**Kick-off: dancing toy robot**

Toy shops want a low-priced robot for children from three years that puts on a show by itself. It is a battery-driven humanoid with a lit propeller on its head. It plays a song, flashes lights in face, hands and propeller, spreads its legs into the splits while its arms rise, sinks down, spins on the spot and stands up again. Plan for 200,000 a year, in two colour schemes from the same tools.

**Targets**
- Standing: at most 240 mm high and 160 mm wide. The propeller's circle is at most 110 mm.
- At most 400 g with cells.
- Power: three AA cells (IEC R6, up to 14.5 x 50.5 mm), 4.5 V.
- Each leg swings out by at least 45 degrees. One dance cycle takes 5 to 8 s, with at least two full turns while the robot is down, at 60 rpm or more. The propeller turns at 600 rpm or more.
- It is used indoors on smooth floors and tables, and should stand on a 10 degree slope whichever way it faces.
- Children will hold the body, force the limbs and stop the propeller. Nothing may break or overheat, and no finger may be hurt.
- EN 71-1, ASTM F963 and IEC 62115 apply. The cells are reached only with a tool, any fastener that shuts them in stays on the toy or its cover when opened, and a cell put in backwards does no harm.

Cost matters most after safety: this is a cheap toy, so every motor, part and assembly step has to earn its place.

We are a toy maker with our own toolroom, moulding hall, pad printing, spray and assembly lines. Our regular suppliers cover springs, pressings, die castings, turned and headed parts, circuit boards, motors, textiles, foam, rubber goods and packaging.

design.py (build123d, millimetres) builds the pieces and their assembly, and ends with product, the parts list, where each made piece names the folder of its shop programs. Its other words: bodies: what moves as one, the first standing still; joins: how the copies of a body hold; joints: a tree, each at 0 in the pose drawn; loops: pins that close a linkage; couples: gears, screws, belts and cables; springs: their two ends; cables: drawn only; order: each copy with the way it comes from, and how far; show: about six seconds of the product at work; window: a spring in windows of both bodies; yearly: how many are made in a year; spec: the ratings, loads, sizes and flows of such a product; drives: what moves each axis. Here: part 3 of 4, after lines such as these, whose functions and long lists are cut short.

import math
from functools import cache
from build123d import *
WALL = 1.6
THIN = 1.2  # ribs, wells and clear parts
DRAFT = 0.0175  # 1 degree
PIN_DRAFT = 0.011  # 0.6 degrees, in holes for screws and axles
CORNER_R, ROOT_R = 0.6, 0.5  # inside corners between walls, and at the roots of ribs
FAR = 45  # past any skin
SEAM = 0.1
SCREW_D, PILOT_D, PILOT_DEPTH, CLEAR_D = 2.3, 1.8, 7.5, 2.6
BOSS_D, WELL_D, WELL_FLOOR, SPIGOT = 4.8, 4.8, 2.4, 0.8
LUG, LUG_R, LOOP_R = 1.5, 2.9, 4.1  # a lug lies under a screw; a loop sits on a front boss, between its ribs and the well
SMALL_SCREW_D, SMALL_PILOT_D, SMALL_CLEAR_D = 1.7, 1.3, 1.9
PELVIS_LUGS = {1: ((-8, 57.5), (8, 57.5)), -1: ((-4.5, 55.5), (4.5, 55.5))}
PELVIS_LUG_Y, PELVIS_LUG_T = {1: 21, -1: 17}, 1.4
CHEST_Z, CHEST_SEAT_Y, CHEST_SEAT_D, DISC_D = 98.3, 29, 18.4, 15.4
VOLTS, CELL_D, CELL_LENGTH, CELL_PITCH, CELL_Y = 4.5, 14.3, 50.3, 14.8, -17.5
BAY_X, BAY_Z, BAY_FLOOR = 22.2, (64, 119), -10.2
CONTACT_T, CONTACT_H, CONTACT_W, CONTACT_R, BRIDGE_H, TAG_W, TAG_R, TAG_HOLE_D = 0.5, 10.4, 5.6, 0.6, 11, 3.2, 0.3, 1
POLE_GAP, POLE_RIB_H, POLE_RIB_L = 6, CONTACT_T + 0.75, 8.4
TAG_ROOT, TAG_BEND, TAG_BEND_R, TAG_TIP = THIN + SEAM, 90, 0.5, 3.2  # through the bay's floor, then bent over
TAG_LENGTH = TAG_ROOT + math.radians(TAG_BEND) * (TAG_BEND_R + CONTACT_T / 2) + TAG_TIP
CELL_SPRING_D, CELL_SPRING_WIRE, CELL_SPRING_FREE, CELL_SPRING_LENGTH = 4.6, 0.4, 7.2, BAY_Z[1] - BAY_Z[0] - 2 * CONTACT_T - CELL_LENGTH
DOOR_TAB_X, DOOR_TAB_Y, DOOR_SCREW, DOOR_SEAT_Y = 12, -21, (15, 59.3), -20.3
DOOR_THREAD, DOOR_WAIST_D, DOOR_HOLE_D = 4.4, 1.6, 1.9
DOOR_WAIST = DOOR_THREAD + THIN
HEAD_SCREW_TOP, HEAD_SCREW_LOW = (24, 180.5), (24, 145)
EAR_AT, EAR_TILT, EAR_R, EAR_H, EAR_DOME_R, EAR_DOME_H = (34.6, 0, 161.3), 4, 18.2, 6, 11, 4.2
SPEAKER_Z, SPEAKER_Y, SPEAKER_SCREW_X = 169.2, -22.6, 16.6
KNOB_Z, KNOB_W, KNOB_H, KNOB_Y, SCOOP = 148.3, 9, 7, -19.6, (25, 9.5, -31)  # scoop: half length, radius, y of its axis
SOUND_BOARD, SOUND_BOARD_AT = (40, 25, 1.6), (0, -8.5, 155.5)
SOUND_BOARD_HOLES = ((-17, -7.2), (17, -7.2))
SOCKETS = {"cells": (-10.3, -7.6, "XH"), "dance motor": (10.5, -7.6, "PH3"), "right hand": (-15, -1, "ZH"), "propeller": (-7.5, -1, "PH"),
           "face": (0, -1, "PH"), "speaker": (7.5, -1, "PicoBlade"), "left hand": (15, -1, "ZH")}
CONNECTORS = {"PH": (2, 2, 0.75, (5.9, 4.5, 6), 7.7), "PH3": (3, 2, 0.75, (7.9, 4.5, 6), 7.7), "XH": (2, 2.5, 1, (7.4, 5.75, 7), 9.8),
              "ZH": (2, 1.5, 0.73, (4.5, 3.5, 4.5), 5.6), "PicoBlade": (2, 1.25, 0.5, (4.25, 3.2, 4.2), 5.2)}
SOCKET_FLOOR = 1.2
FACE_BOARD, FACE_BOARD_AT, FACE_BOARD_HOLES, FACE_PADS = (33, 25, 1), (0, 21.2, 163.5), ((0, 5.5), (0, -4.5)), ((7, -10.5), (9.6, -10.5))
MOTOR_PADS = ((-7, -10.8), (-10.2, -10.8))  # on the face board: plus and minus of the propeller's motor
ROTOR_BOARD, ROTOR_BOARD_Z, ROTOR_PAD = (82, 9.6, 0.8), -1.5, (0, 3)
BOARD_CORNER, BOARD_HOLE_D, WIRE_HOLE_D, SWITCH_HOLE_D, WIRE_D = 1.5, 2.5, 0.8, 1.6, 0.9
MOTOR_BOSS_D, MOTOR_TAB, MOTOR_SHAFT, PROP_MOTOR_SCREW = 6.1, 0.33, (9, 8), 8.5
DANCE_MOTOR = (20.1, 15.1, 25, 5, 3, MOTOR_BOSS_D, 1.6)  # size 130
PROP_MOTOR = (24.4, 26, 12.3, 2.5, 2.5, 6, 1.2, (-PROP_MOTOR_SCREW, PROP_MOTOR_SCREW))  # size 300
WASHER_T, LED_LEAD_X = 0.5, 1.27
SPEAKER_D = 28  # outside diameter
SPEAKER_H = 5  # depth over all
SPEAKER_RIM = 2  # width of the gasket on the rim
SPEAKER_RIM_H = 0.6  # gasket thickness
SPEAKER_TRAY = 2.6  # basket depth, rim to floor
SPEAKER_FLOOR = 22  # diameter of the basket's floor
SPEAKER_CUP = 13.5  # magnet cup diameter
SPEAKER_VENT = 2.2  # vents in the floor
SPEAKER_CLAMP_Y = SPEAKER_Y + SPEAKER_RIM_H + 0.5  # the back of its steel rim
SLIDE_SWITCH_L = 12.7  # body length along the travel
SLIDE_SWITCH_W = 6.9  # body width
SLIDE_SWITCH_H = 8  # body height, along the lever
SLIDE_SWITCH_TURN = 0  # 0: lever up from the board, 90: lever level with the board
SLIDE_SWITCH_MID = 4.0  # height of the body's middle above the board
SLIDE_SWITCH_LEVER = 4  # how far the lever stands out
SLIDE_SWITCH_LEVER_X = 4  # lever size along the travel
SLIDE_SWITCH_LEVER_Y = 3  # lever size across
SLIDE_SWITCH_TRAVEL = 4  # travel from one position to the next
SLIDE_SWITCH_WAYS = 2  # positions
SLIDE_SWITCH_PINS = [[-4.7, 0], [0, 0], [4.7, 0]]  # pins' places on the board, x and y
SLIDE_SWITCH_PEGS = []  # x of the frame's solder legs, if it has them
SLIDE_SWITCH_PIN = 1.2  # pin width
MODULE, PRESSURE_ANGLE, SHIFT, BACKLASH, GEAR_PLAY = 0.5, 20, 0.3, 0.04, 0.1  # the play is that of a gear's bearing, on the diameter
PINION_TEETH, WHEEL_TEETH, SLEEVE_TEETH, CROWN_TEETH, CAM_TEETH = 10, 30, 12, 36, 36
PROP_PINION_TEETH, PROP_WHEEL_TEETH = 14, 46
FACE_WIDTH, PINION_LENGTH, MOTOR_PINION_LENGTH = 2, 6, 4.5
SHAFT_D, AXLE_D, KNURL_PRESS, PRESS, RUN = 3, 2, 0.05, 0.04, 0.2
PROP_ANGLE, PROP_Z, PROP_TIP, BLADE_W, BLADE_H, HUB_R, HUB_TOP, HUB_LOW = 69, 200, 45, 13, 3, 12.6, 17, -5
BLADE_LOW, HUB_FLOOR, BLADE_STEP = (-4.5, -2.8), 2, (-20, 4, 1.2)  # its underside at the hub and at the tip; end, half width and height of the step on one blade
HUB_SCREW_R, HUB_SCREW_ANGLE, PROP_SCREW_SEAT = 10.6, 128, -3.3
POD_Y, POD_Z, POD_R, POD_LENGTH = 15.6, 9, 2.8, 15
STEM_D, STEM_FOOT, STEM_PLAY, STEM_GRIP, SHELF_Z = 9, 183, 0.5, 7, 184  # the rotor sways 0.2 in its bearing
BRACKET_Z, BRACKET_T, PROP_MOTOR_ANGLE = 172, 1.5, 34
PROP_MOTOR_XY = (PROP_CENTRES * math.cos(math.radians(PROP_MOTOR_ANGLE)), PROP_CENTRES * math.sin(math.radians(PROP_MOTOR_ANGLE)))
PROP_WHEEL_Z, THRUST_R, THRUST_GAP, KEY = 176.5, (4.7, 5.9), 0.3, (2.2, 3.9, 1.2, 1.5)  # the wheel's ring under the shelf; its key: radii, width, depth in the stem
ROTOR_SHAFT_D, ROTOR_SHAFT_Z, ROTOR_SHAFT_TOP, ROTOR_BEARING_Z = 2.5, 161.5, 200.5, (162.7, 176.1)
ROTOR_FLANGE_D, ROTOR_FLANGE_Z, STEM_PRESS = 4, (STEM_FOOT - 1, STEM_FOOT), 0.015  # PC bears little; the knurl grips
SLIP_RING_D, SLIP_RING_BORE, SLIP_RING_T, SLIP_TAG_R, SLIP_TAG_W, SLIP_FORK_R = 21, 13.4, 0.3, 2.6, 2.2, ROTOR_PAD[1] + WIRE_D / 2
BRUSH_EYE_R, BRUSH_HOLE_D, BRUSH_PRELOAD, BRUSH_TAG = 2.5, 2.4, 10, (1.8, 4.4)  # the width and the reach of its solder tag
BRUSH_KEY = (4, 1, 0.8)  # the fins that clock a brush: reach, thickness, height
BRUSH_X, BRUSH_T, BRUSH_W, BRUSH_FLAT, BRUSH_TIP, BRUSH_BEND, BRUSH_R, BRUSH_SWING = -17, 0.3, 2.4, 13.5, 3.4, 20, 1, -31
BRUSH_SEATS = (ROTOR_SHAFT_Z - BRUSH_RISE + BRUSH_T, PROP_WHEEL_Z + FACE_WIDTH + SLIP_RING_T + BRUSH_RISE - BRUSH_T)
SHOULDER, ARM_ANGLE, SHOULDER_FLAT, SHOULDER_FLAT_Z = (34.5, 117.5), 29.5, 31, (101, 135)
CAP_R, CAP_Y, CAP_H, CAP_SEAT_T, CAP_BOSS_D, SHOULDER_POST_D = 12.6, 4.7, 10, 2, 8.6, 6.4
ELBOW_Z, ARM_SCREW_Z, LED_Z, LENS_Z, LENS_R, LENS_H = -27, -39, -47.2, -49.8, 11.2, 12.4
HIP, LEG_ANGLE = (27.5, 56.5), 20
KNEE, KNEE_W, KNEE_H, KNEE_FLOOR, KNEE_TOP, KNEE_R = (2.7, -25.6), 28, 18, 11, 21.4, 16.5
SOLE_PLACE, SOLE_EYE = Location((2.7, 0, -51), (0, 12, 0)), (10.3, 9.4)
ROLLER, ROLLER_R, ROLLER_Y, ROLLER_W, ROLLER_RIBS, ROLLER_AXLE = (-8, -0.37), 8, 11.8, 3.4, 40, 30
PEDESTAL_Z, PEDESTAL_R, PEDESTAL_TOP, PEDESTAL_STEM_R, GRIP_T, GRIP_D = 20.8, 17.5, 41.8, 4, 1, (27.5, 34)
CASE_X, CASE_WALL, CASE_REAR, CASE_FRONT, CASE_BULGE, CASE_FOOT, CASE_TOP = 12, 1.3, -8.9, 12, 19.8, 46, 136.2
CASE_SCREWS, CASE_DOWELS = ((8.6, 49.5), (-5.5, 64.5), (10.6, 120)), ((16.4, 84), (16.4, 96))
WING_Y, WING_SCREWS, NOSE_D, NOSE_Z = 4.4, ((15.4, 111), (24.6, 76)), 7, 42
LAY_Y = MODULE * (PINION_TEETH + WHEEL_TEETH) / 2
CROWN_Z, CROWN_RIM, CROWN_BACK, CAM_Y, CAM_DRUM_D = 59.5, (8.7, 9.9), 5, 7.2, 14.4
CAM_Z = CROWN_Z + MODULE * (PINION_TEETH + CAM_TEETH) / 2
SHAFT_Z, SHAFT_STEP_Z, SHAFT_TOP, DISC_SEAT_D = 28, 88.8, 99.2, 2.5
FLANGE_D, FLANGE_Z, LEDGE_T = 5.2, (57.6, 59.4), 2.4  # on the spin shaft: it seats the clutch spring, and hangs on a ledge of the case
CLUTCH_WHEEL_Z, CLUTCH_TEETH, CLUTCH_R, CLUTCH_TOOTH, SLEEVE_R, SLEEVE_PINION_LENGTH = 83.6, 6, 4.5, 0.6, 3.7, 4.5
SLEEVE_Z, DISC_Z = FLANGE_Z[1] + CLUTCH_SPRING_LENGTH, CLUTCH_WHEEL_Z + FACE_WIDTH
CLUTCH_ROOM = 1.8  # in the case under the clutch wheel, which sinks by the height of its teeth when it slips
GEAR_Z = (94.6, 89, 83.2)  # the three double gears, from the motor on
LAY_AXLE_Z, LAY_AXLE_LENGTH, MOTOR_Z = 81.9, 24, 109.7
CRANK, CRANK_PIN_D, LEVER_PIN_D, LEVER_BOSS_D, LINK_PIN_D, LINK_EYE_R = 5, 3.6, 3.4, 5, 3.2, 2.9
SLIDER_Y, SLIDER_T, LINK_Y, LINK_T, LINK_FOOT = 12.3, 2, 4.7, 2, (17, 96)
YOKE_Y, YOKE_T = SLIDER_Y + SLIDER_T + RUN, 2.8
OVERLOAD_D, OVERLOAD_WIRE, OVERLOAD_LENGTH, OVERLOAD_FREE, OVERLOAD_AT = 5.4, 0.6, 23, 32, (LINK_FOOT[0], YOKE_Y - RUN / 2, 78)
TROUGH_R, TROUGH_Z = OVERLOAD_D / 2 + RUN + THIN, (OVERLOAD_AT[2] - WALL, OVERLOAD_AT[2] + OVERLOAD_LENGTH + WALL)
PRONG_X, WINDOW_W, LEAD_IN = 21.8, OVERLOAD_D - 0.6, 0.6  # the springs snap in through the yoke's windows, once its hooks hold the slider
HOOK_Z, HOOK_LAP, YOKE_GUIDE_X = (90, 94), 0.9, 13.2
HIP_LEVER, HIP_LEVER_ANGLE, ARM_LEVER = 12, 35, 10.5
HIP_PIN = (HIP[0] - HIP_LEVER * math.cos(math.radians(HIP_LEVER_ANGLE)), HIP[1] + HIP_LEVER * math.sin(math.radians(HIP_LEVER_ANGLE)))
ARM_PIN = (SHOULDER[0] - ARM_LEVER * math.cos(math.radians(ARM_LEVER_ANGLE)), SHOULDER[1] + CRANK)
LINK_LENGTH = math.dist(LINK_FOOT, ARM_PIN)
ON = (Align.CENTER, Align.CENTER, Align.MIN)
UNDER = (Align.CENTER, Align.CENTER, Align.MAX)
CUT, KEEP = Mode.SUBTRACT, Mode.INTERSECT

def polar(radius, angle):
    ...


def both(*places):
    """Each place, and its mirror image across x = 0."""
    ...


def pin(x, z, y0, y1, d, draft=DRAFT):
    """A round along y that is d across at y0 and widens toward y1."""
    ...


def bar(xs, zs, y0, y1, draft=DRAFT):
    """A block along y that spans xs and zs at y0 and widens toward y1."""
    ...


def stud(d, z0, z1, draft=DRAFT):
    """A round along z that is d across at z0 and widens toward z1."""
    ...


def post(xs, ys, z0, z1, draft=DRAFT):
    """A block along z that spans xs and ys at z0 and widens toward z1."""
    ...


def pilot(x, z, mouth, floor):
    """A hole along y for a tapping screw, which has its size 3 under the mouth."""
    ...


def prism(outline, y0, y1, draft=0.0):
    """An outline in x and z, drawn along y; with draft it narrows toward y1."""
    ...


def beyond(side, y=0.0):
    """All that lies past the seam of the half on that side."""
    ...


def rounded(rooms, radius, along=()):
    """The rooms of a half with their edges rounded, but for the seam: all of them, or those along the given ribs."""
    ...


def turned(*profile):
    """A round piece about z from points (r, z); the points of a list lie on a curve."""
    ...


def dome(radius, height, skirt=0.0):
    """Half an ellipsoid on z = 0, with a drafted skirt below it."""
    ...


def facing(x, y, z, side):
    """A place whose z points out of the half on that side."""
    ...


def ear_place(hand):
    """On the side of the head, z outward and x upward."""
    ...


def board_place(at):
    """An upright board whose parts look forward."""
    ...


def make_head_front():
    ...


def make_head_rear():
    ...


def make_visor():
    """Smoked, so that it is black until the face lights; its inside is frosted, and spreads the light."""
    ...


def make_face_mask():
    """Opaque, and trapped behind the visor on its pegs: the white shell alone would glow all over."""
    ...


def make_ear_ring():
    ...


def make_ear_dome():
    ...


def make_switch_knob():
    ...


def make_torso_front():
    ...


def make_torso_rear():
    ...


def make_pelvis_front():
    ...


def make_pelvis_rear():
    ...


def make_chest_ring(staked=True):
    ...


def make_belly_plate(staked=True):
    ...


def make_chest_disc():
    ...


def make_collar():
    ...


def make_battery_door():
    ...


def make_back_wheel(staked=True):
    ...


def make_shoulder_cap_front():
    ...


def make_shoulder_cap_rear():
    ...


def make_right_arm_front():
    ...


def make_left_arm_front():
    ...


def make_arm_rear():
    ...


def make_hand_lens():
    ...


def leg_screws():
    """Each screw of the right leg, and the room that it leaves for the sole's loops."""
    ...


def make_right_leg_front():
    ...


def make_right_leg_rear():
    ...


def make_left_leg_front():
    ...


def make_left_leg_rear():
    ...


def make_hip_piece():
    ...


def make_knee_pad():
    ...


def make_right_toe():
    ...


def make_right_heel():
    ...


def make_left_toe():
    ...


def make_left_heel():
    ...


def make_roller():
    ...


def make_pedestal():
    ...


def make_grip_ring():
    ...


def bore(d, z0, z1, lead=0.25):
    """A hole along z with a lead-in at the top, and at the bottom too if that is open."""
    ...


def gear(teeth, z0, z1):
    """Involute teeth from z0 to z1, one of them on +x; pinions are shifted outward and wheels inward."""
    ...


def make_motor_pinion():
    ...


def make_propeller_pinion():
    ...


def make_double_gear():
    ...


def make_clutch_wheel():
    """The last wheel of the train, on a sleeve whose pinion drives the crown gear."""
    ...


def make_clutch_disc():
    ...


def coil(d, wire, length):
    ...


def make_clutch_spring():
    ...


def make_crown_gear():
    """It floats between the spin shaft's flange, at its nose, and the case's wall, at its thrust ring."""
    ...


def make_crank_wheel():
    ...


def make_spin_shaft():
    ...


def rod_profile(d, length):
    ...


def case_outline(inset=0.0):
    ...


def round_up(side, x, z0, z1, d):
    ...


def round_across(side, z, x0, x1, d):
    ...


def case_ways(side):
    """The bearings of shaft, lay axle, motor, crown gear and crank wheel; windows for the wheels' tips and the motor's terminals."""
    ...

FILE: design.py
def make_gearbox_half(side):
    """Its x is the robot's y; side 1 is the left half, which takes the screws' heads."""
    out, gear_top, wing = side * CASE_X, PINION_LENGTH + FACE_WIDTH + 0.2, (WING_Y - LUG + 0.08, WING_Y - 0.08)
    roof = CAM_Z + 9.7
    seats = [((CROWN_BACK + RUN, CAM_Y - 0.6), (CASE_FOOT, CAM_Z + 10)),  # rear bearings of crown gear and crank wheel
             ((CROWN_BACK + RUN, LAY_Y), (roof, CLUTCH_WHEEL_Z - CLUTCH_ROOM)),  # over the crank wheel
             ((LAY_Y - 1.8, LAY_Y + 2.1), (roof, GEAR_Z[2] - 0.3)),  # the three seats of the lay axle
             ((LAY_Y - 2, LAY_Y + 2), (GEAR_Z[2] + gear_top + 0.1, GEAR_Z[0] - 0.3)),
             ((LAY_Y - 2, LAY_Y + 2), (GEAR_Z[0] + gear_top + 0.1, LAY_AXLE_Z + LAY_AXLE_LENGTH + 0.9)),
             ((-2, 2), (GEAR_Z[1] + gear_top, SHAFT_TOP + 1)),  # top and thrust bearing of the spin shaft
             ((CASE_REAR, 1), (FLANGE_Z[0] - RUN - LEDGE_T, FLANGE_Z[0] - RUN)),  # the ledge, which also backs the shaft against the crown gear's thrust
             ((CASE_REAR, 14), (MOTOR_Z - 1.4, MOTOR_Z - 0.15)),
             ((CASE_SCREWS[2][0], 14), (CASE_SCREWS[2][1], CASE_SCREWS[2][1] + 6))]  # joins the upper boss to its corner
    hollow = prism(case_outline(CASE_WALL), 0, out - side * CASE_WALL, DRAFT).cut(*(bar(xs, zs, 0, out, 0.01) for xs, zs in seats), *(pin(x, z, 0, out, BOSS_D) for x, z in CASE_SCREWS + CASE_DOWELS))
    rooms = hollow.solids().sort_by(SortBy.VOLUME)[-3:]  # for crank, motor and gears; the corners behind the bosses are filled
    with BuildPart() as case:
        add(prism(case_outline(), 0, out, DRAFT))
        chamfer(case.faces().sort_by(Axis.Y)[-(side > 0)].edges(), 0.5)
        add(rounded(rooms, ROOT_R), mode=CUT)
        add(bar((-DANCE_MOTOR[1] / 2, 0), (MOTOR_Z, MOTOR_Z + 1), side * 7, -side, 0.01), mode=CUT)  # for the edge of the motor's flat
        add(round_up(side, 0, NOSE_Z, CASE_FOOT + 0.5, NOSE_D).cut(beyond(side)))
        add(bar(wing, (WING_SCREWS[1][1] - 4, WING_SCREWS[0][1] + 4), side * 20.3, out - side * 0.6, 0.01))
        fillet(case.edges(Select.LAST).filter_by_position(Axis.Y, out - SEAM, out + SEAM), CORNER_R)
        add(bar(wing, (WING_SCREWS[1][1] - 3.6, WING_SCREWS[1][1] + 3.6), side * (WING_SCREWS[1][0] + 3), out - side * 0.5, 0.0095))
        add(bar((SLIDER_Y - RUN - THIN, SLIDER_Y - RUN), (CAM_Z + 11, TROUGH_Z[1] + 2), side * (CASE_X + THIN), out - side * 0.6))  # backs the slider
        for y, z in WING_SCREWS:
            add([round_across(side, z, 0, 6, CLEAR_D).moved(Pos(0, side * y, 0)), bar((0, 6), (z - CLEAR_D / 2, z + CLEAR_D / 2), side * y, side * 30)], mode=CUT)
        add(case_ways(side), mode=CUT)
        for x, z in CASE_SCREWS:
            add(pin(x, z, out + side, -1, CLEAR_D - 0.2, PIN_DRAFT) if side > 0 else pilot(x, z, 0, WALL - CASE_X), mode=CUT)
        for x, z in CASE_DOWELS:
            add(pin(x, z, 2, 0, 1.8, 0.05) if side < 0 else pin(x, z, 2.6, -1, 2.05), mode=Mode.ADD if side < 0 else CUT)
            add(pin(x, z, side * 4, out + side, 2.2), mode=CUT)
    return case.part


def make_gearbox_left():
    return make_gearbox_half(1)


def make_gearbox_right():
    return make_gearbox_half(-1)


def trough(side, face, depth=0.0):
    """Half of the bed of each overload spring, behind (side -1) or in front of a plate's face; depth under its outside."""
    (x, y, _), (z0, z1) = OVERLOAD_AT, TROUGH_Z
    ends = WALL if depth else 0
    return [Solid.make_cylinder(TROUGH_R - depth, z1 - z0 - 2 * ends, Plane((u, y, z0 + ends), x_dir=(0, -side, 0), z_dir=(0, 0, 1))).cut(beyond(side, face)) for u, in both((x,))]


def prong():
    """The outline round one spring's bed, which slides along the gearbox's side."""
    return [(PRONG_X, TROUGH_Z[0] - RUN), (PRONG_X, TROUGH_Z[1] + RUN), (CASE_X + RUN, TROUGH_Z[1] + RUN)]


def symmetric(half):
    return [*half, *((-x, z) for x, z in half[::-1])]


def hook_windows():
    """Ways for the steel that forms the inside of each of the yoke's hooks."""
    return [bar((hand * (PRONG_X - HOOK_LAP), hand * (PRONG_X + RUN)), HOOK_Z, SLIDER_Y - RUN, YOKE_Y + YOKE_T + 1) for hand in (1, -1)]


def make_yoke():
    slot_z, front, (spring_x, _, spring_z) = CAM_Z + CRANK, YOKE_Y + YOKE_T, OVERLOAD_AT
    back, hook_x, hook_z = SLIDER_Y - RUN - THIN, PRONG_X + RUN + THIN, (HOOK_Z[0] - 1.5, HOOK_Z[1] + 1.5)
    with BuildSketch() as plate:
        Polygon(*symmetric([(9.5, slot_z - 4.6), (CASE_X + 1, TROUGH_Z[0] - RUN), *prong(), (CASE_X + RUN, slot_z + 4.1)]), align=None)
    with BuildSketch() as slot:
        with Locations((0, slot_z)):
            SlotCenterToCenter(2 * CRANK + 0.6, CRANK_PIN_D + RUN)
    with BuildPart() as yoke:
        add(prism(plate.sketch, YOKE_Y, front))
        add(prism(slot.sketch, YOKE_Y, front), mode=CUT)
        chamfer(yoke.faces().sort_by(Axis.Y)[0].inner_wires()[0].edges(), LEAD_IN)  # finds the crank pin
        for hand in (1, -1):
            add([bar((hand * (PRONG_X - HOOK_LAP), hand * hook_x), hook_z, front, YOKE_Y, 0), bar((hand * (PRONG_X + RUN), hand * hook_x), hook_z, YOKE_Y, back, -PIN_DRAFT),
                 bar((hand * (PRONG_X - HOOK_LAP), hand * (hook_x - 0.1)), HOOK_Z, back, back + THIN, 0)])
            window = ((hand * spring_x - WINDOW_W / 2, hand * spring_x + WINDOW_W / 2), (spring_z, spring_z + OVERLOAD_LENGTH))
            add([bar(*window, YOKE_Y, front, 0), bar(*window, front - LEAD_IN, front, 1)], mode=CUT)
        add([*trough(1, YOKE_Y - 1, THIN), *hook_windows()], mode=CUT)
    return yoke.part

def make_slider():
    fork_z, shoulder_z, opening = HIP_PIN[1], CAM_Z + 7.5, CRANK + CRANK_PIN_D / 2 + 0.6
    half = [(8, fork_z - 5.4), (18.8, fork_z - 3.6), (20.5, fork_z + 2), (20.5, fork_z + 6), *prong(), (CASE_X + RUN, shoulder_z),
            (opening, shoulder_z), (opening, fork_z + 1), (opening - 1.6, fork_z - 0.6)]
    with BuildSketch() as plate:
        Polygon(*symmetric(half), align=None)
        with Locations(*both((HIP[0] - HIP_LEVER + 3.7, fork_z))):
            SlotCenterToCenter(8, LEVER_PIN_D + RUN, mode=CUT)
    with BuildPart() as slider:
        add([prism(plate.sketch, SLIDER_Y, SLIDER_Y + SLIDER_T), *trough(-1, SLIDER_Y)])
        for x, z in both(LINK_FOOT):
            add([pin(x, z, LINK_Y + LINK_T + RUN, SLIDER_Y, LINK_PIN_D + 1.6), pin(x, z, LINK_Y, SLIDER_Y, LINK_PIN_D, 0)])
            add(pin(x, z, LINK_Y + LINK_T + 1.6, YOKE_Y, 2), mode=CUT)
        add(trough(-1, YOKE_Y + 1, THIN), mode=CUT)
    return slider.part


def make_overload_spring():
    return coil(OVERLOAD_D, OVERLOAD_WIRE, OVERLOAD_LENGTH)


def make_arm_link():
    with BuildPart() as link:
        with BuildSketch():
            with Locations((LINK_LENGTH / 2, 0)):
                Rectangle(LINK_LENGTH, 3.4)
            with Locations((0, 0), (LINK_LENGTH, 0)):
                Circle(LINK_EYE_R)
                Circle((LINK_PIN_D + RUN) / 2, mode=CUT)
        extrude(amount=LINK_T / 2, both=True)
    return link.part


# ---------------------------------------------------------------- propeller; z = 0 is its seam

def blade(inset, height):
    """Half the bar's height, up or down from the seam."""
    x, y = PROP_TIP + 2.7 - inset, BLADE_W / 2 - inset
    with BuildPart() as half:
        with BuildSketch():
            Rectangle(2 * x, 2 * y)
            chamfer(vertices(), 3.4 - inset * 0.6)
        extrude(amount=height, taper=3)
    return half.part


def keel(depth):
    """The lower half of the bar, which is deeper at the hub."""
    (root, tip), end = (z + depth for z in BLADE_LOW), PROP_TIP + 4
    with BuildSketch() as outline:
        Polygon(*symmetric([(HUB_R, root), (end, tip), (end, 1)]), align=None)
    return blade(depth, HUB_LOW) & prism(outline.sketch, -BLADE_W, BLADE_W)


def blade_step(depth):
    end, half, height = BLADE_STEP
    with BuildPart() as step:
        add(post((end + depth, 0), (depth - half, half - depth), BLADE_H + height - depth, 0.5, 0.05))
        fillet([edge for edge in step.edges() if edge.center().Z > 1], 1.3 - depth)
    return step.part


def hub_dome(depth):
    r, top = HUB_R - depth, HUB_TOP - 0.5 - depth
    return turned((0, 0), (r, 0), [(r - 0.1, 4.4), (r * 0.72, 4.4 + (top - 4.4) * 0.69), (0, top)])


def propeller_screws():
    return [(PROP_TIP, 0), (-PROP_TIP, 0), polar(HUB_SCREW_R, HUB_SCREW_ANGLE), polar(-HUB_SCREW_R, HUB_SCREW_ANGLE)]


def pod_hollows():
    return [post((3 - POD_LENGTH / 2, POD_LENGTH / 2 - 3), (y - 1.1, y + 1.1), POD_Z + 1.2, POD_Z - POD_R) for y in (POD_Y, -POD_Y)]


def make_propeller_top():
    half = POD_LENGTH / 2 - POD_R
    with BuildPart() as room:
        add([blade(THIN, BLADE_H - THIN), hub_dome(THIN), blade_step(THIN - 0.1)])
        with BuildPart(mode=CUT):  # leaves ribs inside the dome
            with PolarLocations(8, 20, start_angle=9):
                add(post((-3.5, 5), (-0.4, 0.4), BLADE_H, HUB_TOP))
            add(hub_dome(THIN + 0.5), mode=CUT)
    with BuildPart() as top:
        add([blade(0, BLADE_H), hub_dome(0), blade_step(0), Pos(0, 0, HUB_TOP - 1.5) * dome(3.2, 1.5, 0.5)])
        for (x, y), height in zip(propeller_screws(), (BLADE_H + 0.9, BLADE_H + 0.9, POD_Z + 1, POD_Z + 1)):  # domed bosses at the tips, columns on the hub
            add(Pos(x, y, height - 1.6) * dome(2.55, 1.6, height - 1.6))
        with PolarLocations(0, 2):  # a pod on each side of the dome
            with Locations(Location((0, POD_Y, POD_Z), (0, 90, 0))):
                Cylinder(POD_R, 2 * half)
                with Locations((0, 0, half), (0, 0, -half)):
                    Sphere(POD_R)
            with Locations((0, 0, POD_Z)):
                add(bar((-3.5, 3.5), (-1.3, 1.3), POD_Y, 9, 0))
            add(post((-9, 9), (9, HUB_R + 0.05), 0, POD_Z) & post((-3.4, 3.4), (0, POD_Y), POD_Z, 0))
        add([room.part.cut(*(Solid.make_cone(1.8, 1.95, 15, Plane((x, y, -1))) for x, y in propeller_screws())), *pod_hollows()], mode=CUT)
        with Locations(*((x, y, PROP_SCREW_SEAT + 1.1) for x, y in propeller_screws())):
            Cone(1.75, 1.8, 2.6, align=ON)
            add(stud(SMALL_PILOT_D - 0.06, 4.6, -1, PIN_DRAFT), mode=CUT)
        with Locations(*propeller_screws()[2:]):
            add(stud(SMALL_PILOT_D - 0.2, POD_Z - 1, 0, PIN_DRAFT), mode=CUT)
        with Locations(*both((ROTOR_BOARD[0] / 2 - 1.2, 0, ROTOR_BOARD_Z + ROTOR_BOARD[2]))):
            Box(THIN, 5, 2.8, align=ON)  # holds the board down
    return top.part


def key(grow=0.0):
    """Stands on the rotor wheel, and turns the stem; the wire's way lies opposite."""
    inner, outer, width, depth = KEY
    return post((-width / 2 - grow, width / 2 + grow), (-outer - 10 * grow, -inner + grow), STEM_FOOT + depth + 2 * grow, PROP_WHEEL_Z + FACE_WIDTH - 0.5, PIN_DRAFT)


def make_propeller_base():
    foot, floor, r, board = STEM_FOOT - PROP_Z, HUB_LOW + HUB_FLOOR, STEM_D / 2, ROTOR_BOARD_Z
    grip = board - 0.8 - STEM_GRIP
    ribs = [Rot(0, 0, angle) * post((-HUB_R, HUB_R), (-THIN / 2, THIN / 2), board, HUB_LOW) for angle in (0, 40, 80, 160)]
    rests = [post((x - THIN / 2, x + THIN / 2), (-BLADE_W, BLADE_W), board, HUB_LOW) for x, in both((23,), (33,), (ROTOR_BOARD[0] / 2 - 1.2,))]  # carry the board
    with BuildPart() as room:
        add([keel(THIN), turned((0, 0), (HUB_R - THIN, 0), (HUB_R - THIN - 0.1, floor + 0.5), (HUB_R - THIN - 0.6, floor), (0, floor))])
        add([stud(2 * HUB_R - 2, floor, HUB_LOW, 0), stud(STEM_D + 1, board, HUB_LOW), *ribs, *rests], mode=CUT)  # leaves a boss over the stem
        add([Pos(x, y, 0) * stud(5.9, 0, HUB_LOW) for x, y in propeller_screws()], mode=CUT)
    with BuildPart() as base:
        add([keel(0), turned((0, 0), (HUB_R, 0), (HUB_R - 0.2, HUB_LOW + 1), (HUB_R - 1.2, HUB_LOW), (0, HUB_LOW))])
        with Locations(*propeller_screws()):
            Cone(2.8, 2.9, -HUB_LOW + 0.3, align=UNDER)
        add(room.part, mode=CUT)
        add(turned((0, foot), (r - 0.45, foot), (r - 0.15, foot + 0.3), (r, HUB_LOW - 0.4), (r + 0.4, HUB_LOW), (0, HUB_LOW)))
        with Locations(*propeller_screws()):
            with Locations((0, 0, PROP_SCREW_SEAT)):
                Cylinder(1.7, 3, align=UNDER, mode=CUT)
                Cylinder(SMALL_CLEAR_D / 2, 3, mode=CUT)
                with Locations((0, 0, 1.1)):
                    Cylinder(1.85, 3, align=ON, mode=CUT)
        add([bore(ROTOR_SHAFT_D - STEM_PRESS, grip, board, 0), stud(ROTOR_SHAFT_D + 0.05, grip, foot - 1, PIN_DRAFT)], mode=CUT)
        add([Pos(*ROTOR_PAD, 0) * stud(WIRE_D + 0.4, foot - 1, 0, PIN_DRAFT), Pos(0, 0, -PROP_Z) * key(0.05)], mode=CUT)  # a closed way for the slip ring's wire
    return base.part


def rotor_shaft_profile():
    """The stem is pressed onto its flange from above, and the wheel from below, over the thinner journal; its top end is soldered into the board."""
    r, journal, tip, step = ROTOR_SHAFT_D / 2, (ROTOR_SHAFT_D - GEAR_PLAY) / 2, AXLE_D / 2, PROP_Z + ROTOR_BOARD_Z - 0.6
    low, high = ROTOR_FLANGE_Z
    return [(0, ROTOR_SHAFT_Z), (journal - 0.2, ROTOR_SHAFT_Z), (journal, ROTOR_SHAFT_Z + 0.2), (journal, ROTOR_BEARING_Z[1]), (r, PROP_WHEEL_Z), (r, low),
            (ROTOR_FLANGE_D / 2, low), (ROTOR_FLANGE_D / 2, high), (r, high), (r, step), (tip, step + 0.4), (tip, ROTOR_SHAFT_TOP - 0.2), (tip - 0.2, ROTOR_SHAFT_TOP), (0, ROTOR_SHAFT_TOP)]


def make_rotor_shaft():
    return turned(*rotor_shaft_profile())


def tag_window():
    """The wire is soldered to the slip ring's tag through this window of the rotor wheel."""
    return post((-SLIP_TAG_W, SLIP_TAG_W), (2.5, THRUST_R[1] - 0.4), PROP_WHEEL_Z + FACE_WIDTH + CORNER_R + SEAM, ROTOR_BEARING_Z[1])


def make_rotor_wheel(staked=True):
    """Its hub runs on the bracket's tube; its thrust ring meets the head's shelf all round when the propeller is pulled."""
    (inner, outer), low, high, face, r = THRUST_R, ROTOR_BEARING_Z[1], ROTOR_FLANGE_Z[0], PROP_WHEEL_Z + FACE_WIDTH, SLIP_RING_BORE / 2 - SEAM / 2
    z, top, web = face + SLIP_RING_T, SHELF_Z - THRUST_GAP, PROP_WHEEL_Z + 0.7
    collar = [(r, z), (r + 0.45, z), (r + 0.45, z + 0.5), (outer + 0.1, z + 0.6)] if staked else [(r, z + 0.9), (outer + 0.1, z + 0.9)]  # is rolled over the slip ring
    with BuildPart() as wheel:
        add(Rot(0, 0, PROP_MOTOR_ANGLE + 180 / PROP_WHEEL_TEETH - PROP_ANGLE) * gear(PROP_WHEEL_TEETH, PROP_WHEEL_Z, face))
        add([turned((0, low), (2.35, low), (2.45, face), (2.35, high), (0, high)), turned((inner - 0.1, face), (r, face), *collar, (outer, top), (inner, top))])
        add(turned((6.8, PROP_WHEEL_Z), (9.4, PROP_WHEEL_Z), (9.2, web), (7, web)), mode=CUT)
        circles = wheel.edges().filter_by(GeomType.CIRCLE)
        fillet([*circles.filter_by_position(Axis.Z, face - SEAM, face + SEAM).filter_by(lambda edge: edge.is_closed and edge.radius < inner),
                *circles.filter_by_position(Axis.Z, web - SEAM, web + SEAM)], CORNER_R)
        add(key())
        add(tag_window(), mode=CUT)
        add(post((-SLIP_TAG_W / 2 - SEAM, SLIP_TAG_W / 2 + SEAM), (2.5, r + 1), face, top + 1), mode=CUT)  # for that tag
        add(bore(ROTOR_SHAFT_D - KNURL_PRESS, low, high), mode=CUT)
    return wheel.part


def make_slip_ring():
    with BuildPart() as ring:
        Cylinder(SLIP_RING_D / 2, SLIP_RING_T, align=ON)
        Cylinder(SLIP_RING_BORE / 2, SLIP_RING_T, align=ON, mode=CUT)
        with Locations((0, SLIP_TAG_R, 0)):
            Box(SLIP_TAG_W, SLIP_RING_BORE / 2, SLIP_RING_T, align=(Align.CENTER, Align.MIN, Align.MIN))  # the tag, which clocks the ring
        Box(WIRE_D, 2 * SLIP_FORK_R, 3 * SLIP_RING_T, mode=CUT)  # its fork takes the wire
    return ring.part


def make_brush():
    centre = Vector(BRUSH_FLAT, BRUSH_T + BRUSH_R)
    with BuildPart() as brush:
        with BuildSketch(Plane.XZ):
            with BuildLine():
                tips = []
                for radius in (BRUSH_R, BRUSH_R + BRUSH_T):
                    arc = CenterArc(centre, radius, -90, BRUSH_BEND)
                    Line((0, centre.Y - radius), arc @ 0)
                    tips.append(PolarLine(arc @ 1, BRUSH_TIP, BRUSH_BEND) @ 1)
                Line(*tips)
                Line((0, 0), (0, BRUSH_T))
            make_face()
        extrude(amount=BRUSH_W / 2, both=True)
        Cylinder(BRUSH_EYE_R, BRUSH_T, align=ON)
        Box(*BRUSH_TAG, BRUSH_T, align=(Align.CENTER, Align.MIN, Align.MIN))
        Cylinder(BRUSH_HOLE_D / 2, 2, mode=CUT)
    return brush.part


def propeller_motor_screws():
    return [tuple(c + d for c, d in zip(PROP_MOTOR_XY, polar(way * PROP_MOTOR_SCREW, PROP_MOTOR_ANGLE + 90))) for way in (1, -1)]


def bracket_hole(x, z):
    """A light press on one of the head's upper bosses."""
    return pin(x, z - BRACKET_Z, -LUG - SPIGOT, FAR, BOSS_D - PRESS)


def make_motor_bracket():
    """Carries the propeller's motor, bearing and brushes; z = 0 is the motor's seat."""
    (ear_x, ear_z), (low, high) = (HEAD_SCREW_TOP[0], HEAD_SCREW_TOP[1] - BRACKET_Z), (z - BRACKET_Z for z in BRUSH_SEATS)
    (reach, fin, proud), ear_r = BRUSH_KEY, LOOP_R - 0.3
    with BuildPart() as bracket:
        with BuildSketch():
            RectangleRounded(2 * (ear_x + LOOP_R), 9, 2)
            with Locations(PROP_MOTOR_XY):
                Circle(11.5)
                Circle(3.1, mode=CUT)
            with Locations(*propeller_motor_screws()):
                Circle(1.1, mode=CUT)
        extrude(amount=BRACKET_T)
        for x, in both((ear_x,)):  # ears, clamped on the head's upper bosses
            ear = post((x - ear_r, x + ear_r), (-3, 3), ear_z, BRACKET_T, PIN_DRAFT).fuse(pin(x, ear_z, -3, 3, 2 * ear_r, 0))
            add(ear & post((-FAR, FAR), (0.09 - LUG, LUG - 0.09), ear_z + LOOP_R, 0, PIN_DRAFT))
        add(post((-ear_x, BRUSH_X), (-LUG + 0.3, LUG - 0.3), high - 1, BRACKET_T))  # ties the post to the ear
        add([bracket_hole(x, z) for x, z in both(HEAD_SCREW_TOP)], mode=CUT)
        tube_foot, tube_top = (z - BRACKET_Z for z in ROTOR_BEARING_Z)
        add(turned((0, tube_foot), (2.4, tube_foot), (2.55, 0), (2.55, BRACKET_T), (2.5, tube_top), (0, tube_top)))
        add(bore(ROTOR_SHAFT_D, tube_foot, tube_top), mode=CUT)
        with Locations((BRUSH_X, 0, 0)):
            add(turned((0, low), (2.5, low), (2.65, 0), (2.65, BRACKET_T), (2.5, high), (0, high)))
            for seat, root, swing in ((low, 0, 0), (high, BRACKET_T, BRUSH_SWING)):  # the blade lies between two fins
                tip = seat + math.copysign(proud, seat)
                fins = [post((1, reach), (way * (BRUSH_W + SEAM) / 2, way * ((BRUSH_W + SEAM) / 2 + fin)), tip, root, PIN_DRAFT) for way in (1, -1)]
                add([Rot(0, 0, swing) * each.cut(stud(2 * BRUSH_EYE_R + 3 * SEAM, seat, 2 * tip)) for each in fins])
            add([Rot(90, 0, 0) * pilot(0, 0, mouth, floor) for mouth, floor in ((low, low + 9), (high, high - 7))], mode=CUT)
    return bracket.part


# ---------------------------------------------------------------- contacts and boards

def tag_tip():
    """Where the straight end of a contact's tag begins, once it is bent over."""
    return Location((0, -TAG_ROOT, CONTACT_T + TAG_BEND_R), (-TAG_BEND, 0, 0)) * Pos(0, 0, -CONTACT_T - TAG_BEND_R)


def make_contact(cells, bent):
    """A tongue under one cell, or two that a strip joins, with a tag under the first and a stub under the second; y = 0 stands on the bay's floor."""
    x = -CELL_PITCH * (cells - 1) / 2
    tip = Pos(x, 0, 0) * (tag_tip() if bent else Pos(0, TAG_TIP - TAG_LENGTH, 0))
    with BuildPart() as contact:
        with BuildSketch():
            RectangleRounded(CONTACT_W - 2 * x, BRIDGE_H if x else CONTACT_H, CONTACT_R, align=(Align.CENTER, Align.MIN))
            if x:
                RectangleRounded(CELL_PITCH - CONTACT_W, 2 * (POLE_RIB_L + 2 * RUN), CONTACT_R, mode=CUT)
                with Locations((-x, 0)):
                    Rectangle(TAG_W, THIN - SEAM, align=(Align.CENTER, Align.MAX))
            with Locations((x, 0)):
                Rectangle(TAG_W, TAG_ROOT if bent else TAG_LENGTH - TAG_TIP, align=(Align.CENTER, Align.MAX))
        extrude(amount=CONTACT_T)
        if bent:
            revolve(contact.faces().sort_by(Axis.Y)[0], Axis((0, -TAG_ROOT, CONTACT_T + TAG_BEND_R), (-1, 0, 0)), TAG_BEND)
        with Locations(tip):
            Box(TAG_W, TAG_TIP, CONTACT_T, align=(Align.CENTER, Align.MAX, Align.MIN))
            if cells == 1:
                with Locations((0, -TAG_TIP / 2, 0)):
                    Cylinder(TAG_HOLE_D / 2, 3 * CONTACT_T, mode=CUT)  # for the wire
    return contact.part


def make_bridge_contact(bent=True):
    return make_contact(2, bent)


def make_end_contact(bent=True):
    return make_contact(1, bent)


def make_cell_spring():
    return coil(CELL_SPRING_D, CELL_SPRING_WIRE, CELL_SPRING_LENGTH)


def bare_board(size, holes):
    with BuildPart() as board:
        with BuildSketch():
            RectangleRounded(size[0], size[1], BOARD_CORNER)
            for x, y, d in holes:
                with Locations((x, y)):
                    Circle(d / 2, mode=CUT)
        extrude(amount=size[2])
    return board.part


def socket_pins(kind):
    """The x of each pin, from pin 1 on."""
    ways, pitch = CONNECTORS[kind][:2]
    return [pitch * (k - (ways - 1) / 2) for k in range(ways)]


def make_sound_board():
    return bare_board(SOUND_BOARD, [*((x, y, BOARD_HOLE_D) for x, y in SOUND_BOARD_HOLES),
                                    *((x + u, y, CONNECTORS[kind][2]) for x, y, kind in SOCKETS.values() for u in socket_pins(kind)),
                                    *((x, KNOB_Z - SOUND_BOARD_AT[2] + y, SWITCH_HOLE_D) for x, y in SLIDE_SWITCH_PINS)])


def make_face_board():
    return bare_board(FACE_BOARD, [*((x, y, BOARD_HOLE_D) for x, y in FACE_BOARD_HOLES), *((x, y, WIRE_HOLE_D) for x, y in FACE_PADS + MOTOR_PADS)])


def make_rotor_board():
    return bare_board(ROTOR_BOARD, [(0, 0, AXLE_D + 0.1), (*ROTOR_PAD, WIRE_HOLE_D)])


# ---------------------------------------------------------------- bought parts

def make_screw(d, length, head_d=None, head_h=None):
    """Pan head with a cross recess; without head sizes, a tapping screw."""
    r, h, point = (head_d or 1.9 * d) / 2, head_h or 0.83 * d, 0.1 * d if head_d else 0.8 * d
    with BuildPart() as screw:
        add(turned((0, -length), (d / 2 - point / 2 - 0.02, -length), (d / 2, point - length), (d / 2, 0), (r, 0), [(r, h * 0.5), (r * 0.88, h * 0.82), (r * 0.64, h)], (0, h)))
        with Locations((0, 0, h)):
            with PolarLocations(0, 2, angular_range=180):
                Box(d, d * 0.22, h * 1.1, mode=CUT)
    return screw.part


def make_door_screw():
    """Blunt, with a waist under its head."""
    r, length = SCREW_D / 2, DOOR_WAIST + DOOR_THREAD
    with BuildPart() as screw:
        add(make_screw(SCREW_D, length, 1.9 * SCREW_D, 0.83 * SCREW_D))
        add(turned((DOOR_WAIST_D / 2, 0), (r + 0.1, 0), (r + 0.1, -DOOR_WAIST), (DOOR_WAIST_D / 2, -DOOR_WAIST)), mode=CUT)
    return screw.part


def make_washer():
    with BuildPart() as washer:  # ISO 7089 M3
        Cylinder(3.5, WASHER_T, align=ON)
        Cylinder(1.6, WASHER_T, align=ON, mode=CUT)
    return washer.part


def make_motor(d, flats, length, cap, tabs, boss_d, boss_h, screws=()):
    with BuildPart() as motor:
        for inset, top, height in ((0, 0, length - cap), (1, cap - length, cap)):
            with BuildSketch(Plane.XY.offset(top)):
                Circle((d - inset) / 2)
                Rectangle(d + 1, flats - inset, mode=KEEP)
            extrude(amount=-height)
        Cylinder(boss_d / 2, boss_h, align=ON)
        Cylinder(AXLE_D / 2 + 0.02, 6, mode=CUT)
        with Locations((0, 0, -length)):
            Cylinder(boss_d / 2, tabs / 2, align=UNDER)
            with Locations(*both((d * MOTOR_TAB, 0))):
                Box(0.4, 2, tabs, align=UNDER)
        for x in screws:
            with Locations((x, 0, 0)):
                Cylinder(1, 6, mode=CUT)
    return motor.part


def make_motor_shaft(length):
    return turned(*((r, z - 2.5) for r, z in rod_profile(AXLE_D, length + 2.5)))


def make_cell():
    r = CELL_D / 2
    return turned((0, 0), (r - 0.4, 0), (r, 0.5), (r, 48.6), (r - 0.4, 49.1), (2.55, 49.1), (2.55, CELL_LENGTH), (0, CELL_LENGTH))


def make_led():
    with BuildPart() as led:
        add(turned((0, 0), (1.9, 0), (1.9, 1), (1.5, 1), [(1.5, 3.7), (1.06, 4.76), (0, 5.2)]))
        with Locations(*both((LED_LEAD_X, 0))):
            Box(0.5, 0.5, 4, align=UNDER)
    return led.part


def make_speaker_basket():
    a, b, g = SPEAKER_D / 2 - SPEAKER_RIM - 0.8, SPEAKER_FLOOR / 2, -SPEAKER_RIM_H
    with BuildPart() as basket:
        with BuildSketch(Plane.XZ):  # 0.5 mm sheet, pressed to a tray with a flat rim
            with BuildLine():
                Polyline((0, -SPEAKER_TRAY), (b, -SPEAKER_TRAY), (a, g), (SPEAKER_D / 2, g), (SPEAKER_D / 2, g - 0.5), (a + 0.5, g - 0.5), (b + 0.4, -SPEAKER_TRAY - 0.5), (0, -SPEAKER_TRAY - 0.5), close=True)
            make_face()
        revolve(axis=Axis.Z)
        with PolarLocations((SPEAKER_CUP + SPEAKER_FLOOR) / 4, 6):
            Cylinder(SPEAKER_VENT / 2, 100, mode=Mode.SUBTRACT)
        with Locations((0, 0, -SPEAKER_H)):
            Cylinder(SPEAKER_CUP / 2, SPEAKER_H - SPEAKER_TRAY, align=(Align.CENTER, Align.CENTER, Align.MIN))  # the magnet in its cup
        fillet(basket.edges().group_by(Axis.Z)[0], 0.5)
    return basket.part


def make_speaker_cone():
    a, g, c = SPEAKER_D / 2 - SPEAKER_RIM, -SPEAKER_RIM_H, SPEAKER_CUP * 0.36
    roll, low = 0.07 * SPEAKER_D, -SPEAKER_TRAY + 0.6
    with BuildPart() as cone:
        with BuildSketch(Plane.XZ):  # rim, roll, cone and dome: one curve drawn twice, 0.25 mm apart
            with BuildLine():
                for up in (0, 0.25):
                    Line((a - 0.02, g + up), (a - 0.8, g + up))
                    ThreePointArc((a - 0.8, g + up), (a - 0.8 - roll / 2, g + up + 0.1 * roll), (a - 0.8 - roll, g + up))
                    Line((a - 0.8 - roll, g + up), (c, low + up))
                    ThreePointArc((c, low + up), (c / 2, low + up + 0.19 * c), (0, low + up + 0.25 * c))
                Line((a - 0.02, g), (a - 0.02, g + 0.25))
                Line((0, low + 0.25 * c), (0, low + 0.25 * c + 0.25))
            make_face()
        revolve(axis=Axis.Z)
    return cone.part


def make_speaker_gasket():
    with BuildPart() as gasket:
        Cylinder(SPEAKER_D / 2, SPEAKER_RIM_H, align=(Align.CENTER, Align.CENTER, Align.MAX))
        Cylinder(SPEAKER_D / 2 - SPEAKER_RIM, SPEAKER_RIM_H, align=(Align.CENTER, Align.CENTER, Align.MAX), mode=Mode.SUBTRACT)
    return gasket.part


def make_speaker_terminals():
    wide = (SPEAKER_FLOOR - SPEAKER_CUP) / 2 - 0.6
    with BuildPart() as terminals:
        with Locations((0, -(SPEAKER_FLOOR + SPEAKER_CUP) / 4, -SPEAKER_TRAY - 0.5)):
            Box(SPEAKER_CUP * 0.38, wide, 0.6, align=(Align.CENTER, Align.CENTER, Align.MAX))
        with Locations((-SPEAKER_CUP * 0.1, -(SPEAKER_FLOOR + SPEAKER_CUP) / 4, -SPEAKER_TRAY - 1.1), (SPEAKER_CUP * 0.1, -(SPEAKER_FLOOR + SPEAKER_CUP) / 4, -SPEAKER_TRAY - 1.1)):
            Cylinder(min(wide, SPEAKER_CUP * 0.2) * 0.4, 0.2, align=(Align.CENTER, Align.CENTER, Align.MAX))  # solder
    return terminals.part


def make_slide_switch_body():
    run = SLIDE_SWITCH_TRAVEL * (SLIDE_SWITCH_WAYS - 1)
    with BuildPart() as body:
        with Locations(Location((0, 0, SLIDE_SWITCH_MID), (SLIDE_SWITCH_TURN, 0, 0))):
            Box(SLIDE_SWITCH_L - 0.4, SLIDE_SWITCH_W - 0.4, SLIDE_SWITCH_H)  # base
            with Locations((0, 0, 0.4)):
                Box(SLIDE_SWITCH_L, SLIDE_SWITCH_W, SLIDE_SWITCH_H - 0.8)  # steel frame folded round it
            with Locations((0, 0, SLIDE_SWITCH_H / 2)):
                Box(SLIDE_SWITCH_LEVER_X + run + 0.2, SLIDE_SWITCH_LEVER_Y + 0.2, 2, mode=Mode.SUBTRACT)
        with Locations(*[(x, y, -1.2) for x, y in SLIDE_SWITCH_PINS]):
            Box(SLIDE_SWITCH_PIN, 0.4, 4)
        for x in SLIDE_SWITCH_PEGS:
            with Locations((x, 0, -1)):
                Box(0.3, 1.1, 4)
    return body.part


def make_slide_switch_lever():
    with BuildPart() as lever:  # drawn at the -x end of its travel
        with Locations(Location((-SLIDE_SWITCH_TRAVEL * (SLIDE_SWITCH_WAYS - 1) / 2, 0, SLIDE_SWITCH_MID), (SLIDE_SWITCH_TURN, 0, 0))):
            with Locations((0, 0, SLIDE_SWITCH_H / 2 - 0.95)):
                Box(SLIDE_SWITCH_LEVER_X, SLIDE_SWITCH_LEVER_Y, SLIDE_SWITCH_LEVER + 0.95, align=(Align.CENTER, Align.CENTER, Align.MIN))
    return lever.part


def make_plug(kind, grip=PRESS):
    (width, depth, _), top = CONNECTORS[kind][3:]
    with BuildPart() as plug:
        with Locations((0, 0, SOCKET_FLOOR)):
            Box(width - 1 + grip, depth - 1.2, top - SOCKET_FLOOR, align=ON)
            with Locations((0, depth / 2 - 0.6, 0)):
                Box(1.6, 1.2, top - SOCKET_FLOOR, align=ON)  # key
    return plug.part


def make_socket(kind):
    hole, size = CONNECTORS[kind][2:4]
    with BuildPart() as socket:
        Box(*size, align=ON)
        add(make_plug(kind, 0), mode=CUT)
        with Locations(*((x, 0) for x in socket_pins(kind))):
            Box(hole / 1.5, hole / 1.5, 3.2, align=UNDER)
    return socket.part


# ---------------------------------------------------------------- assembly

def limb_place(pivot, angle, hand):
    return Location((hand * pivot[0], 0, pivot[1]), (0, -hand * angle, 0))


def toward(x, y, z, angle):
    """In a plane across y, its x turned up from the robot's +x by the angle, its z forward."""
    u, v = polar(1, angle)
    return Plane((x, y, z), x_dir=(u, 0, v), z_dir=(0, 1, 0)).location


def upright(x, y, z, angle=0, down=False):
    return Location((x, y, z)) * Rot(0, 0, angle) * Rot(180 * down, 0, 0)


if __name__ == "__main__":
    HANDS = (1, -1)
    arm = {hand: limb_place(SHOULDER, ARM_ANGLE, hand) for hand in HANDS}
    leg = {hand: limb_place(HIP, LEG_ANGLE, hand) for hand in HANDS}
    foot = {hand: leg[hand] * Location((hand * SOLE_PLACE.position.X, 0, SOLE_PLACE.position.Z), (0, hand * SOLE_PLACE.orientation.Y, 0)) for hand in HANDS}
    rotor, case, here = upright(0, 0, PROP_Z, PROP_ANGLE), Rot(0, 0, 90), Location()
    sound, face = board_place(SOUND_BOARD_AT), board_place(FACE_BOARD_AT)
    switch, speaker = facing(0, SOUND_BOARD_AT[1], KNOB_Z, -1), facing(0, SPEAKER_Y, SPEAKER_Z, -1)
    propeller_motor, dance_motor = upright(*PROP_MOTOR_XY, BRACKET_Z, PROP_MOTOR_ANGLE + 90), upright(0, 0, MOTOR_Z, down=True)
    bay_low, bay_high = BAY_Z[0] + CONTACT_T, BAY_Z[1] - CONTACT_T
    link_angle = math.degrees(math.atan2(ARM_PIN[1] - LINK_FOOT[1], ARM_PIN[0] - LINK_FOOT[0]))
    cap_place = [Location((SHOULDER[0], 0, SHOULDER[1])), Location((-SHOULDER[0], 0, SHOULDER[1]), (0, 180, 0))]
    screw_6, screw_8, screw_20 = (make_screw(SCREW_D, length) for length in (6, 8, 20))
    ear_ring, ear_dome, cap_front, cap_rear = make_ear_ring(), make_ear_dome(), make_shoulder_cap_front(), make_shoulder_cap_rear()
    arm_rear, lens, led, link = make_arm_rear(), make_hand_lens(), make_led(), make_arm_link()
    hip_piece, knee_pad, roller, roller_axle = make_hip_piece(), make_knee_pad(), make_roller(), turned(*rod_profile(AXLE_D, ROLLER_AXLE))
    double_gear, brush = make_double_gear(), make_brush()
    socket, plug = ({kind: make(kind) for kind in CONNECTORS} for make in (make_socket, make_plug))
    socket_places = {kind: [sound * Pos(x, y, SOUND_BOARD[2]) for x, y, each in SOCKETS.values() if each == kind] for kind in CONNECTORS}
    cell, cell_spring, bridge, end_contact, washer = make_cell(), make_cell_spring(), make_bridge_contact(), make_end_contact(), make_washer()
    overload_spring, small_screw, motor_screw = make_overload_spring(), make_screw(SMALL_SCREW_D, 5), make_screw(2, 4, 4, 1.6)

    assembly = Compound(children=[
        here * make_pedestal(),  # Pedestal-1
        upright(0, 0, PEDESTAL_Z - GRIP_T) * make_grip_ring(),  # Grip ring-1
        here * make_spin_shaft(),  # Spin shaft-1
        upright(0, 0, DISC_Z, 90) * make_clutch_disc(),  # Clutch disc-1
        upright(0, 0, FLANGE_Z[1]) * make_clutch_spring(),  # Clutch spring-1
        upright(0, 0, CLUTCH_WHEEL_Z, 90) * make_clutch_wheel(),  # Clutch wheel-1
        case * make_gearbox_left(),  # Gearbox left-1
        case * make_gearbox_right(),  # Gearbox right-1
        *[Plane((-CASE_X, y, z), z_dir=(-1, 0, 0)) * screw_20 for y, z in CASE_SCREWS],  # Gearbox screw
        *[facing(x, WING_Y - LUG, z, -1) * screw_8 for x, z in both(*WING_SCREWS)],  # Wing screw
        dance_motor * make_motor(*DANCE_MOTOR),  # Dance motor-1
        dance_motor * make_motor_shaft(MOTOR_SHAFT[0]),  # Dance motor shaft-1

        upright(0, 0, MOTOR_Z - MOTOR_SHAFT[0] - 0.1, 90) * make_motor_pinion(),  # Motor pinion-1
        *[upright(0, y, z, 90 + 180 / PINION_TEETH * (y > 0)) * double_gear for y, z in zip((LAY_Y, 0, LAY_Y), GEAR_Z)],  # Double gear
        upright(0, LAY_Y, LAY_AXLE_Z) * turned(*rod_profile(AXLE_D, LAY_AXLE_LENGTH)),  # Lay axle-1
        toward(0, 0, CROWN_Z, 90) * make_crown_gear(),  # Crown gear-1
        toward(0, 0, CAM_Z, 90) * make_crank_wheel(),  # Crank wheel-1
        here * make_yoke(),  # Yoke-1
        *[upright(*at) * overload_spring for at in both(OVERLOAD_AT)],  # Overload spring
        here * make_slider(),  # Slider-1
        *[toward(hand * LINK_FOOT[0], LINK_Y + LINK_T / 2, LINK_FOOT[1], 90 + hand * (link_angle - 90)) * link for hand in HANDS],  # Arm link
        here * make_torso_front(),  # Torso front-1
        here * make_torso_rear(),  # Torso rear-1
        here * make_pelvis_front(),  # Pelvis front-1
        here * make_pelvis_rear(),  # Pelvis rear-1
        *[facing(x, side * (PELVIS_LUG_Y[side] - PELVIS_LUG_T), z, -side) * screw_6 for side in (1, -1) for x, z in PELVIS_LUGS[side]],  # Pelvis screw
        *[facing(x, -WELL_FLOOR, z, -1) * screw_8 for x, z in both(HIP)],  # Hip screw
        here * make_chest_ring(),  # Chest ring-1
        facing(0, CHEST_SEAT_Y, CHEST_Z, 1) * make_chest_disc(),  # Chest disc-1
        here * make_belly_plate(),  # Belly plate-1
        here * make_collar(),  # Collar-1
        *[place * cap_front for place in cap_place],  # Shoulder cap front
        *[place * cap_rear for place in cap_place],  # Shoulder cap rear
        *[facing(x, -CAP_Y - LUG - CAP_SEAT_T, z, -1) * screw_20 for x, z in both(SHOULDER)],  # Shoulder screw
        here * make_battery_door(),  # Battery door-1
        here * make_back_wheel(),  # Back wheel-1
        facing(DOOR_SCREW[0], DOOR_SEAT_Y - THIN, DOOR_SCREW[1], -1) * make_door_screw(),  # Door screw-1
        upright(CELL_PITCH / 2, BAY_FLOOR, BAY_Z[0], 180) * bridge,  # Bridge contact-1
        upright(-CELL_PITCH / 2, BAY_FLOOR, BAY_Z[1], down=True) * bridge,  # Bridge contact-2
        upright(-CELL_PITCH, BAY_FLOOR, BAY_Z[0], 180) * end_contact,  # End contact-1
        upright(CELL_PITCH, BAY_FLOOR, BAY_Z[1], down=True) * end_contact,  # End contact-2
        *[upright(k * CELL_PITCH, CELL_Y, bay_high if k else bay_low, down=k != 0) * cell_spring for k in (-1, 0, 1)],  # Cell spring
        *[upright(k * CELL_PITCH, CELL_Y, bay_low + CELL_LENGTH if k else bay_high - CELL_LENGTH, down=k != 0) * cell for k in (-1, 0, 1)],  # Cell
        arm[1] * make_right_arm_front(),  # Right arm front-1
        arm[-1] * make_left_arm_front(),  # Left arm front-1
        *[arm[hand] * arm_rear for hand in HANDS],  # Arm rear
        *[arm[hand] * lens for hand in HANDS],  # Hand lens
        *[arm[hand] * upright(0, 0, LED_Z, down=True) * led for hand in HANDS],  # Hand LED
        *[arm[hand] * facing(0, -WELL_FLOOR, ARM_SCREW_Z, -1) * screw_8 for hand in HANDS],  # Arm screw
        leg[1] * make_right_leg_front(),  # Right leg front-1
        leg[1] * make_right_leg_rear(),  # Right leg rear-1
        leg[-1] * make_left_leg_front(),  # Left leg front-1
        leg[-1] * make_left_leg_rear(),  # Left leg rear-1
        *[Location((hand * HIP[0], 0, HIP[1]), (0, hand * (HIP_LEVER_ANGLE - 90) - 90, 0)) * hip_piece for hand in HANDS],  # Hip piece
        *[leg[hand] * Pos(hand * KNEE[0], 0, KNEE[1]) * knee_pad for hand in HANDS],  # Knee pad
        foot[1] * make_right_toe(),  # Right toe-1
        foot[1] * make_right_heel(),  # Right heel-1
        foot[-1] * make_left_toe(),  # Left toe-1
        foot[-1] * make_left_heel(),  # Left heel-1
        *[foot[hand] * facing(hand * ROLLER[0], side * (ROLLER_Y + ROLLER_W / 2), ROLLER[1], 1) * roller for hand in HANDS for side in (1, -1)],  # Roller
        *[foot[hand] * facing(hand * ROLLER[0], -ROLLER_AXLE / 2, ROLLER[1], 1) * roller_axle for hand in HANDS],  # Roller axle
        *[leg[hand] * facing(hand * x, -gap - WELL_FLOOR, z, -1) * screw_8 for hand in HANDS for x, z, gap in leg_screws()],  # Leg screw
        here * make_head_front(),  # Head front-1
        here * make_head_rear(),  # Head rear-1
        *[facing(x, -LUG - WELL_FLOOR, z, -1) * screw_8 for x, z in both(HEAD_SCREW_TOP, HEAD_SCREW_LOW)],  # Head screw
        here * make_face_mask(),  # Face mask-1
        here * make_visor(),  # Visor-1
        *[ear_place(hand) * ear_ring for hand in HANDS],  # Ear ring
        *[ear_place(hand) * Pos(0, 0, EAR_H) * ear_dome for hand in HANDS],  # Ear dome
        face * make_face_board(),  # Face board-1
        *[face * upright(x, y, 0, down=True) * screw_6 for x, y in FACE_BOARD_HOLES],  # Face board screw
        speaker * make_speaker_basket(),  # Speaker basket-1
        speaker * make_speaker_cone(),  # Speaker cone-1
        speaker * make_speaker_gasket(),  # Speaker gasket-1
        speaker * make_speaker_terminals(),  # Speaker terminals-1
        *[facing(x, SPEAKER_CLAMP_Y, z, 1) * washer for x, z in both((SPEAKER_SCREW_X, SPEAKER_Z))],  # Speaker washer
        *[facing(x, SPEAKER_CLAMP_Y + WASHER_T, z, 1) * screw_6 for x, z in both((SPEAKER_SCREW_X, SPEAKER_Z))],  # Speaker screw
        sound * make_sound_board(),  # Sound board-1
        *[sound * Pos(x, y, SOUND_BOARD[2]) * screw_8 for x, y in SOUND_BOARD_HOLES],  # Sound board screw
        *[place * socket["PH"] for place in socket_places["PH"]],  # Socket
        *[place * plug["PH"] for place in socket_places["PH"]],  # Plug
        *[place * socket["PH3"] for place in socket_places["PH3"]],  # Socket PH3
        *[place * plug["PH3"] for place in socket_places["PH3"]],  # Plug PH3
        *[place * socket["XH"] for place in socket_places["XH"]],  # Socket XH
        *[place * plug["XH"] for place in socket_places["XH"]],  # Plug XH
        *[place * socket["ZH"] for place in socket_places["ZH"]],  # Socket ZH
        *[place * plug["ZH"] for place in socket_places["ZH"]],  # Plug ZH
        *[place * socket["PicoBlade"] for place in socket_places["PicoBlade"]],  # Socket PicoBlade
        *[place * plug["PicoBlade"] for place in socket_places["PicoBlade"]],  # Plug PicoBlade
        switch * make_slide_switch_body(),  # Switch-1
        switch * make_slide_switch_lever(),  # Switch lever-1
        facing(-SLIDE_SWITCH_TRAVEL / 2, KNOB_Y, KNOB_Z, -1) * make_switch_knob(),  # Switch knob-1
        upright(0, 0, BRACKET_Z) * make_motor_bracket(),  # Motor bracket-1
        propeller_motor * make_motor(*PROP_MOTOR),  # Propeller motor-1
        propeller_motor * make_motor_shaft(MOTOR_SHAFT[1]),  # Propeller motor shaft-1
        *[upright(x, y, BRACKET_Z + BRACKET_T) * motor_screw for x, y in propeller_motor_screws()],  # Motor screw
        upright(*PROP_MOTOR_XY, BRACKET_Z + MOTOR_SHAFT[1] - MOTOR_PINION_LENGTH, PROP_MOTOR_ANGLE) * make_propeller_pinion(),  # Propeller pinion-1
        upright(BRUSH_X, 0, BRUSH_SEATS[0] - BRUSH_T) * brush,  # Brush-1
        upright(BRUSH_X, 0, BRUSH_SEATS[1] + BRUSH_T, BRUSH_SWING, down=True) * brush,  # Brush-2
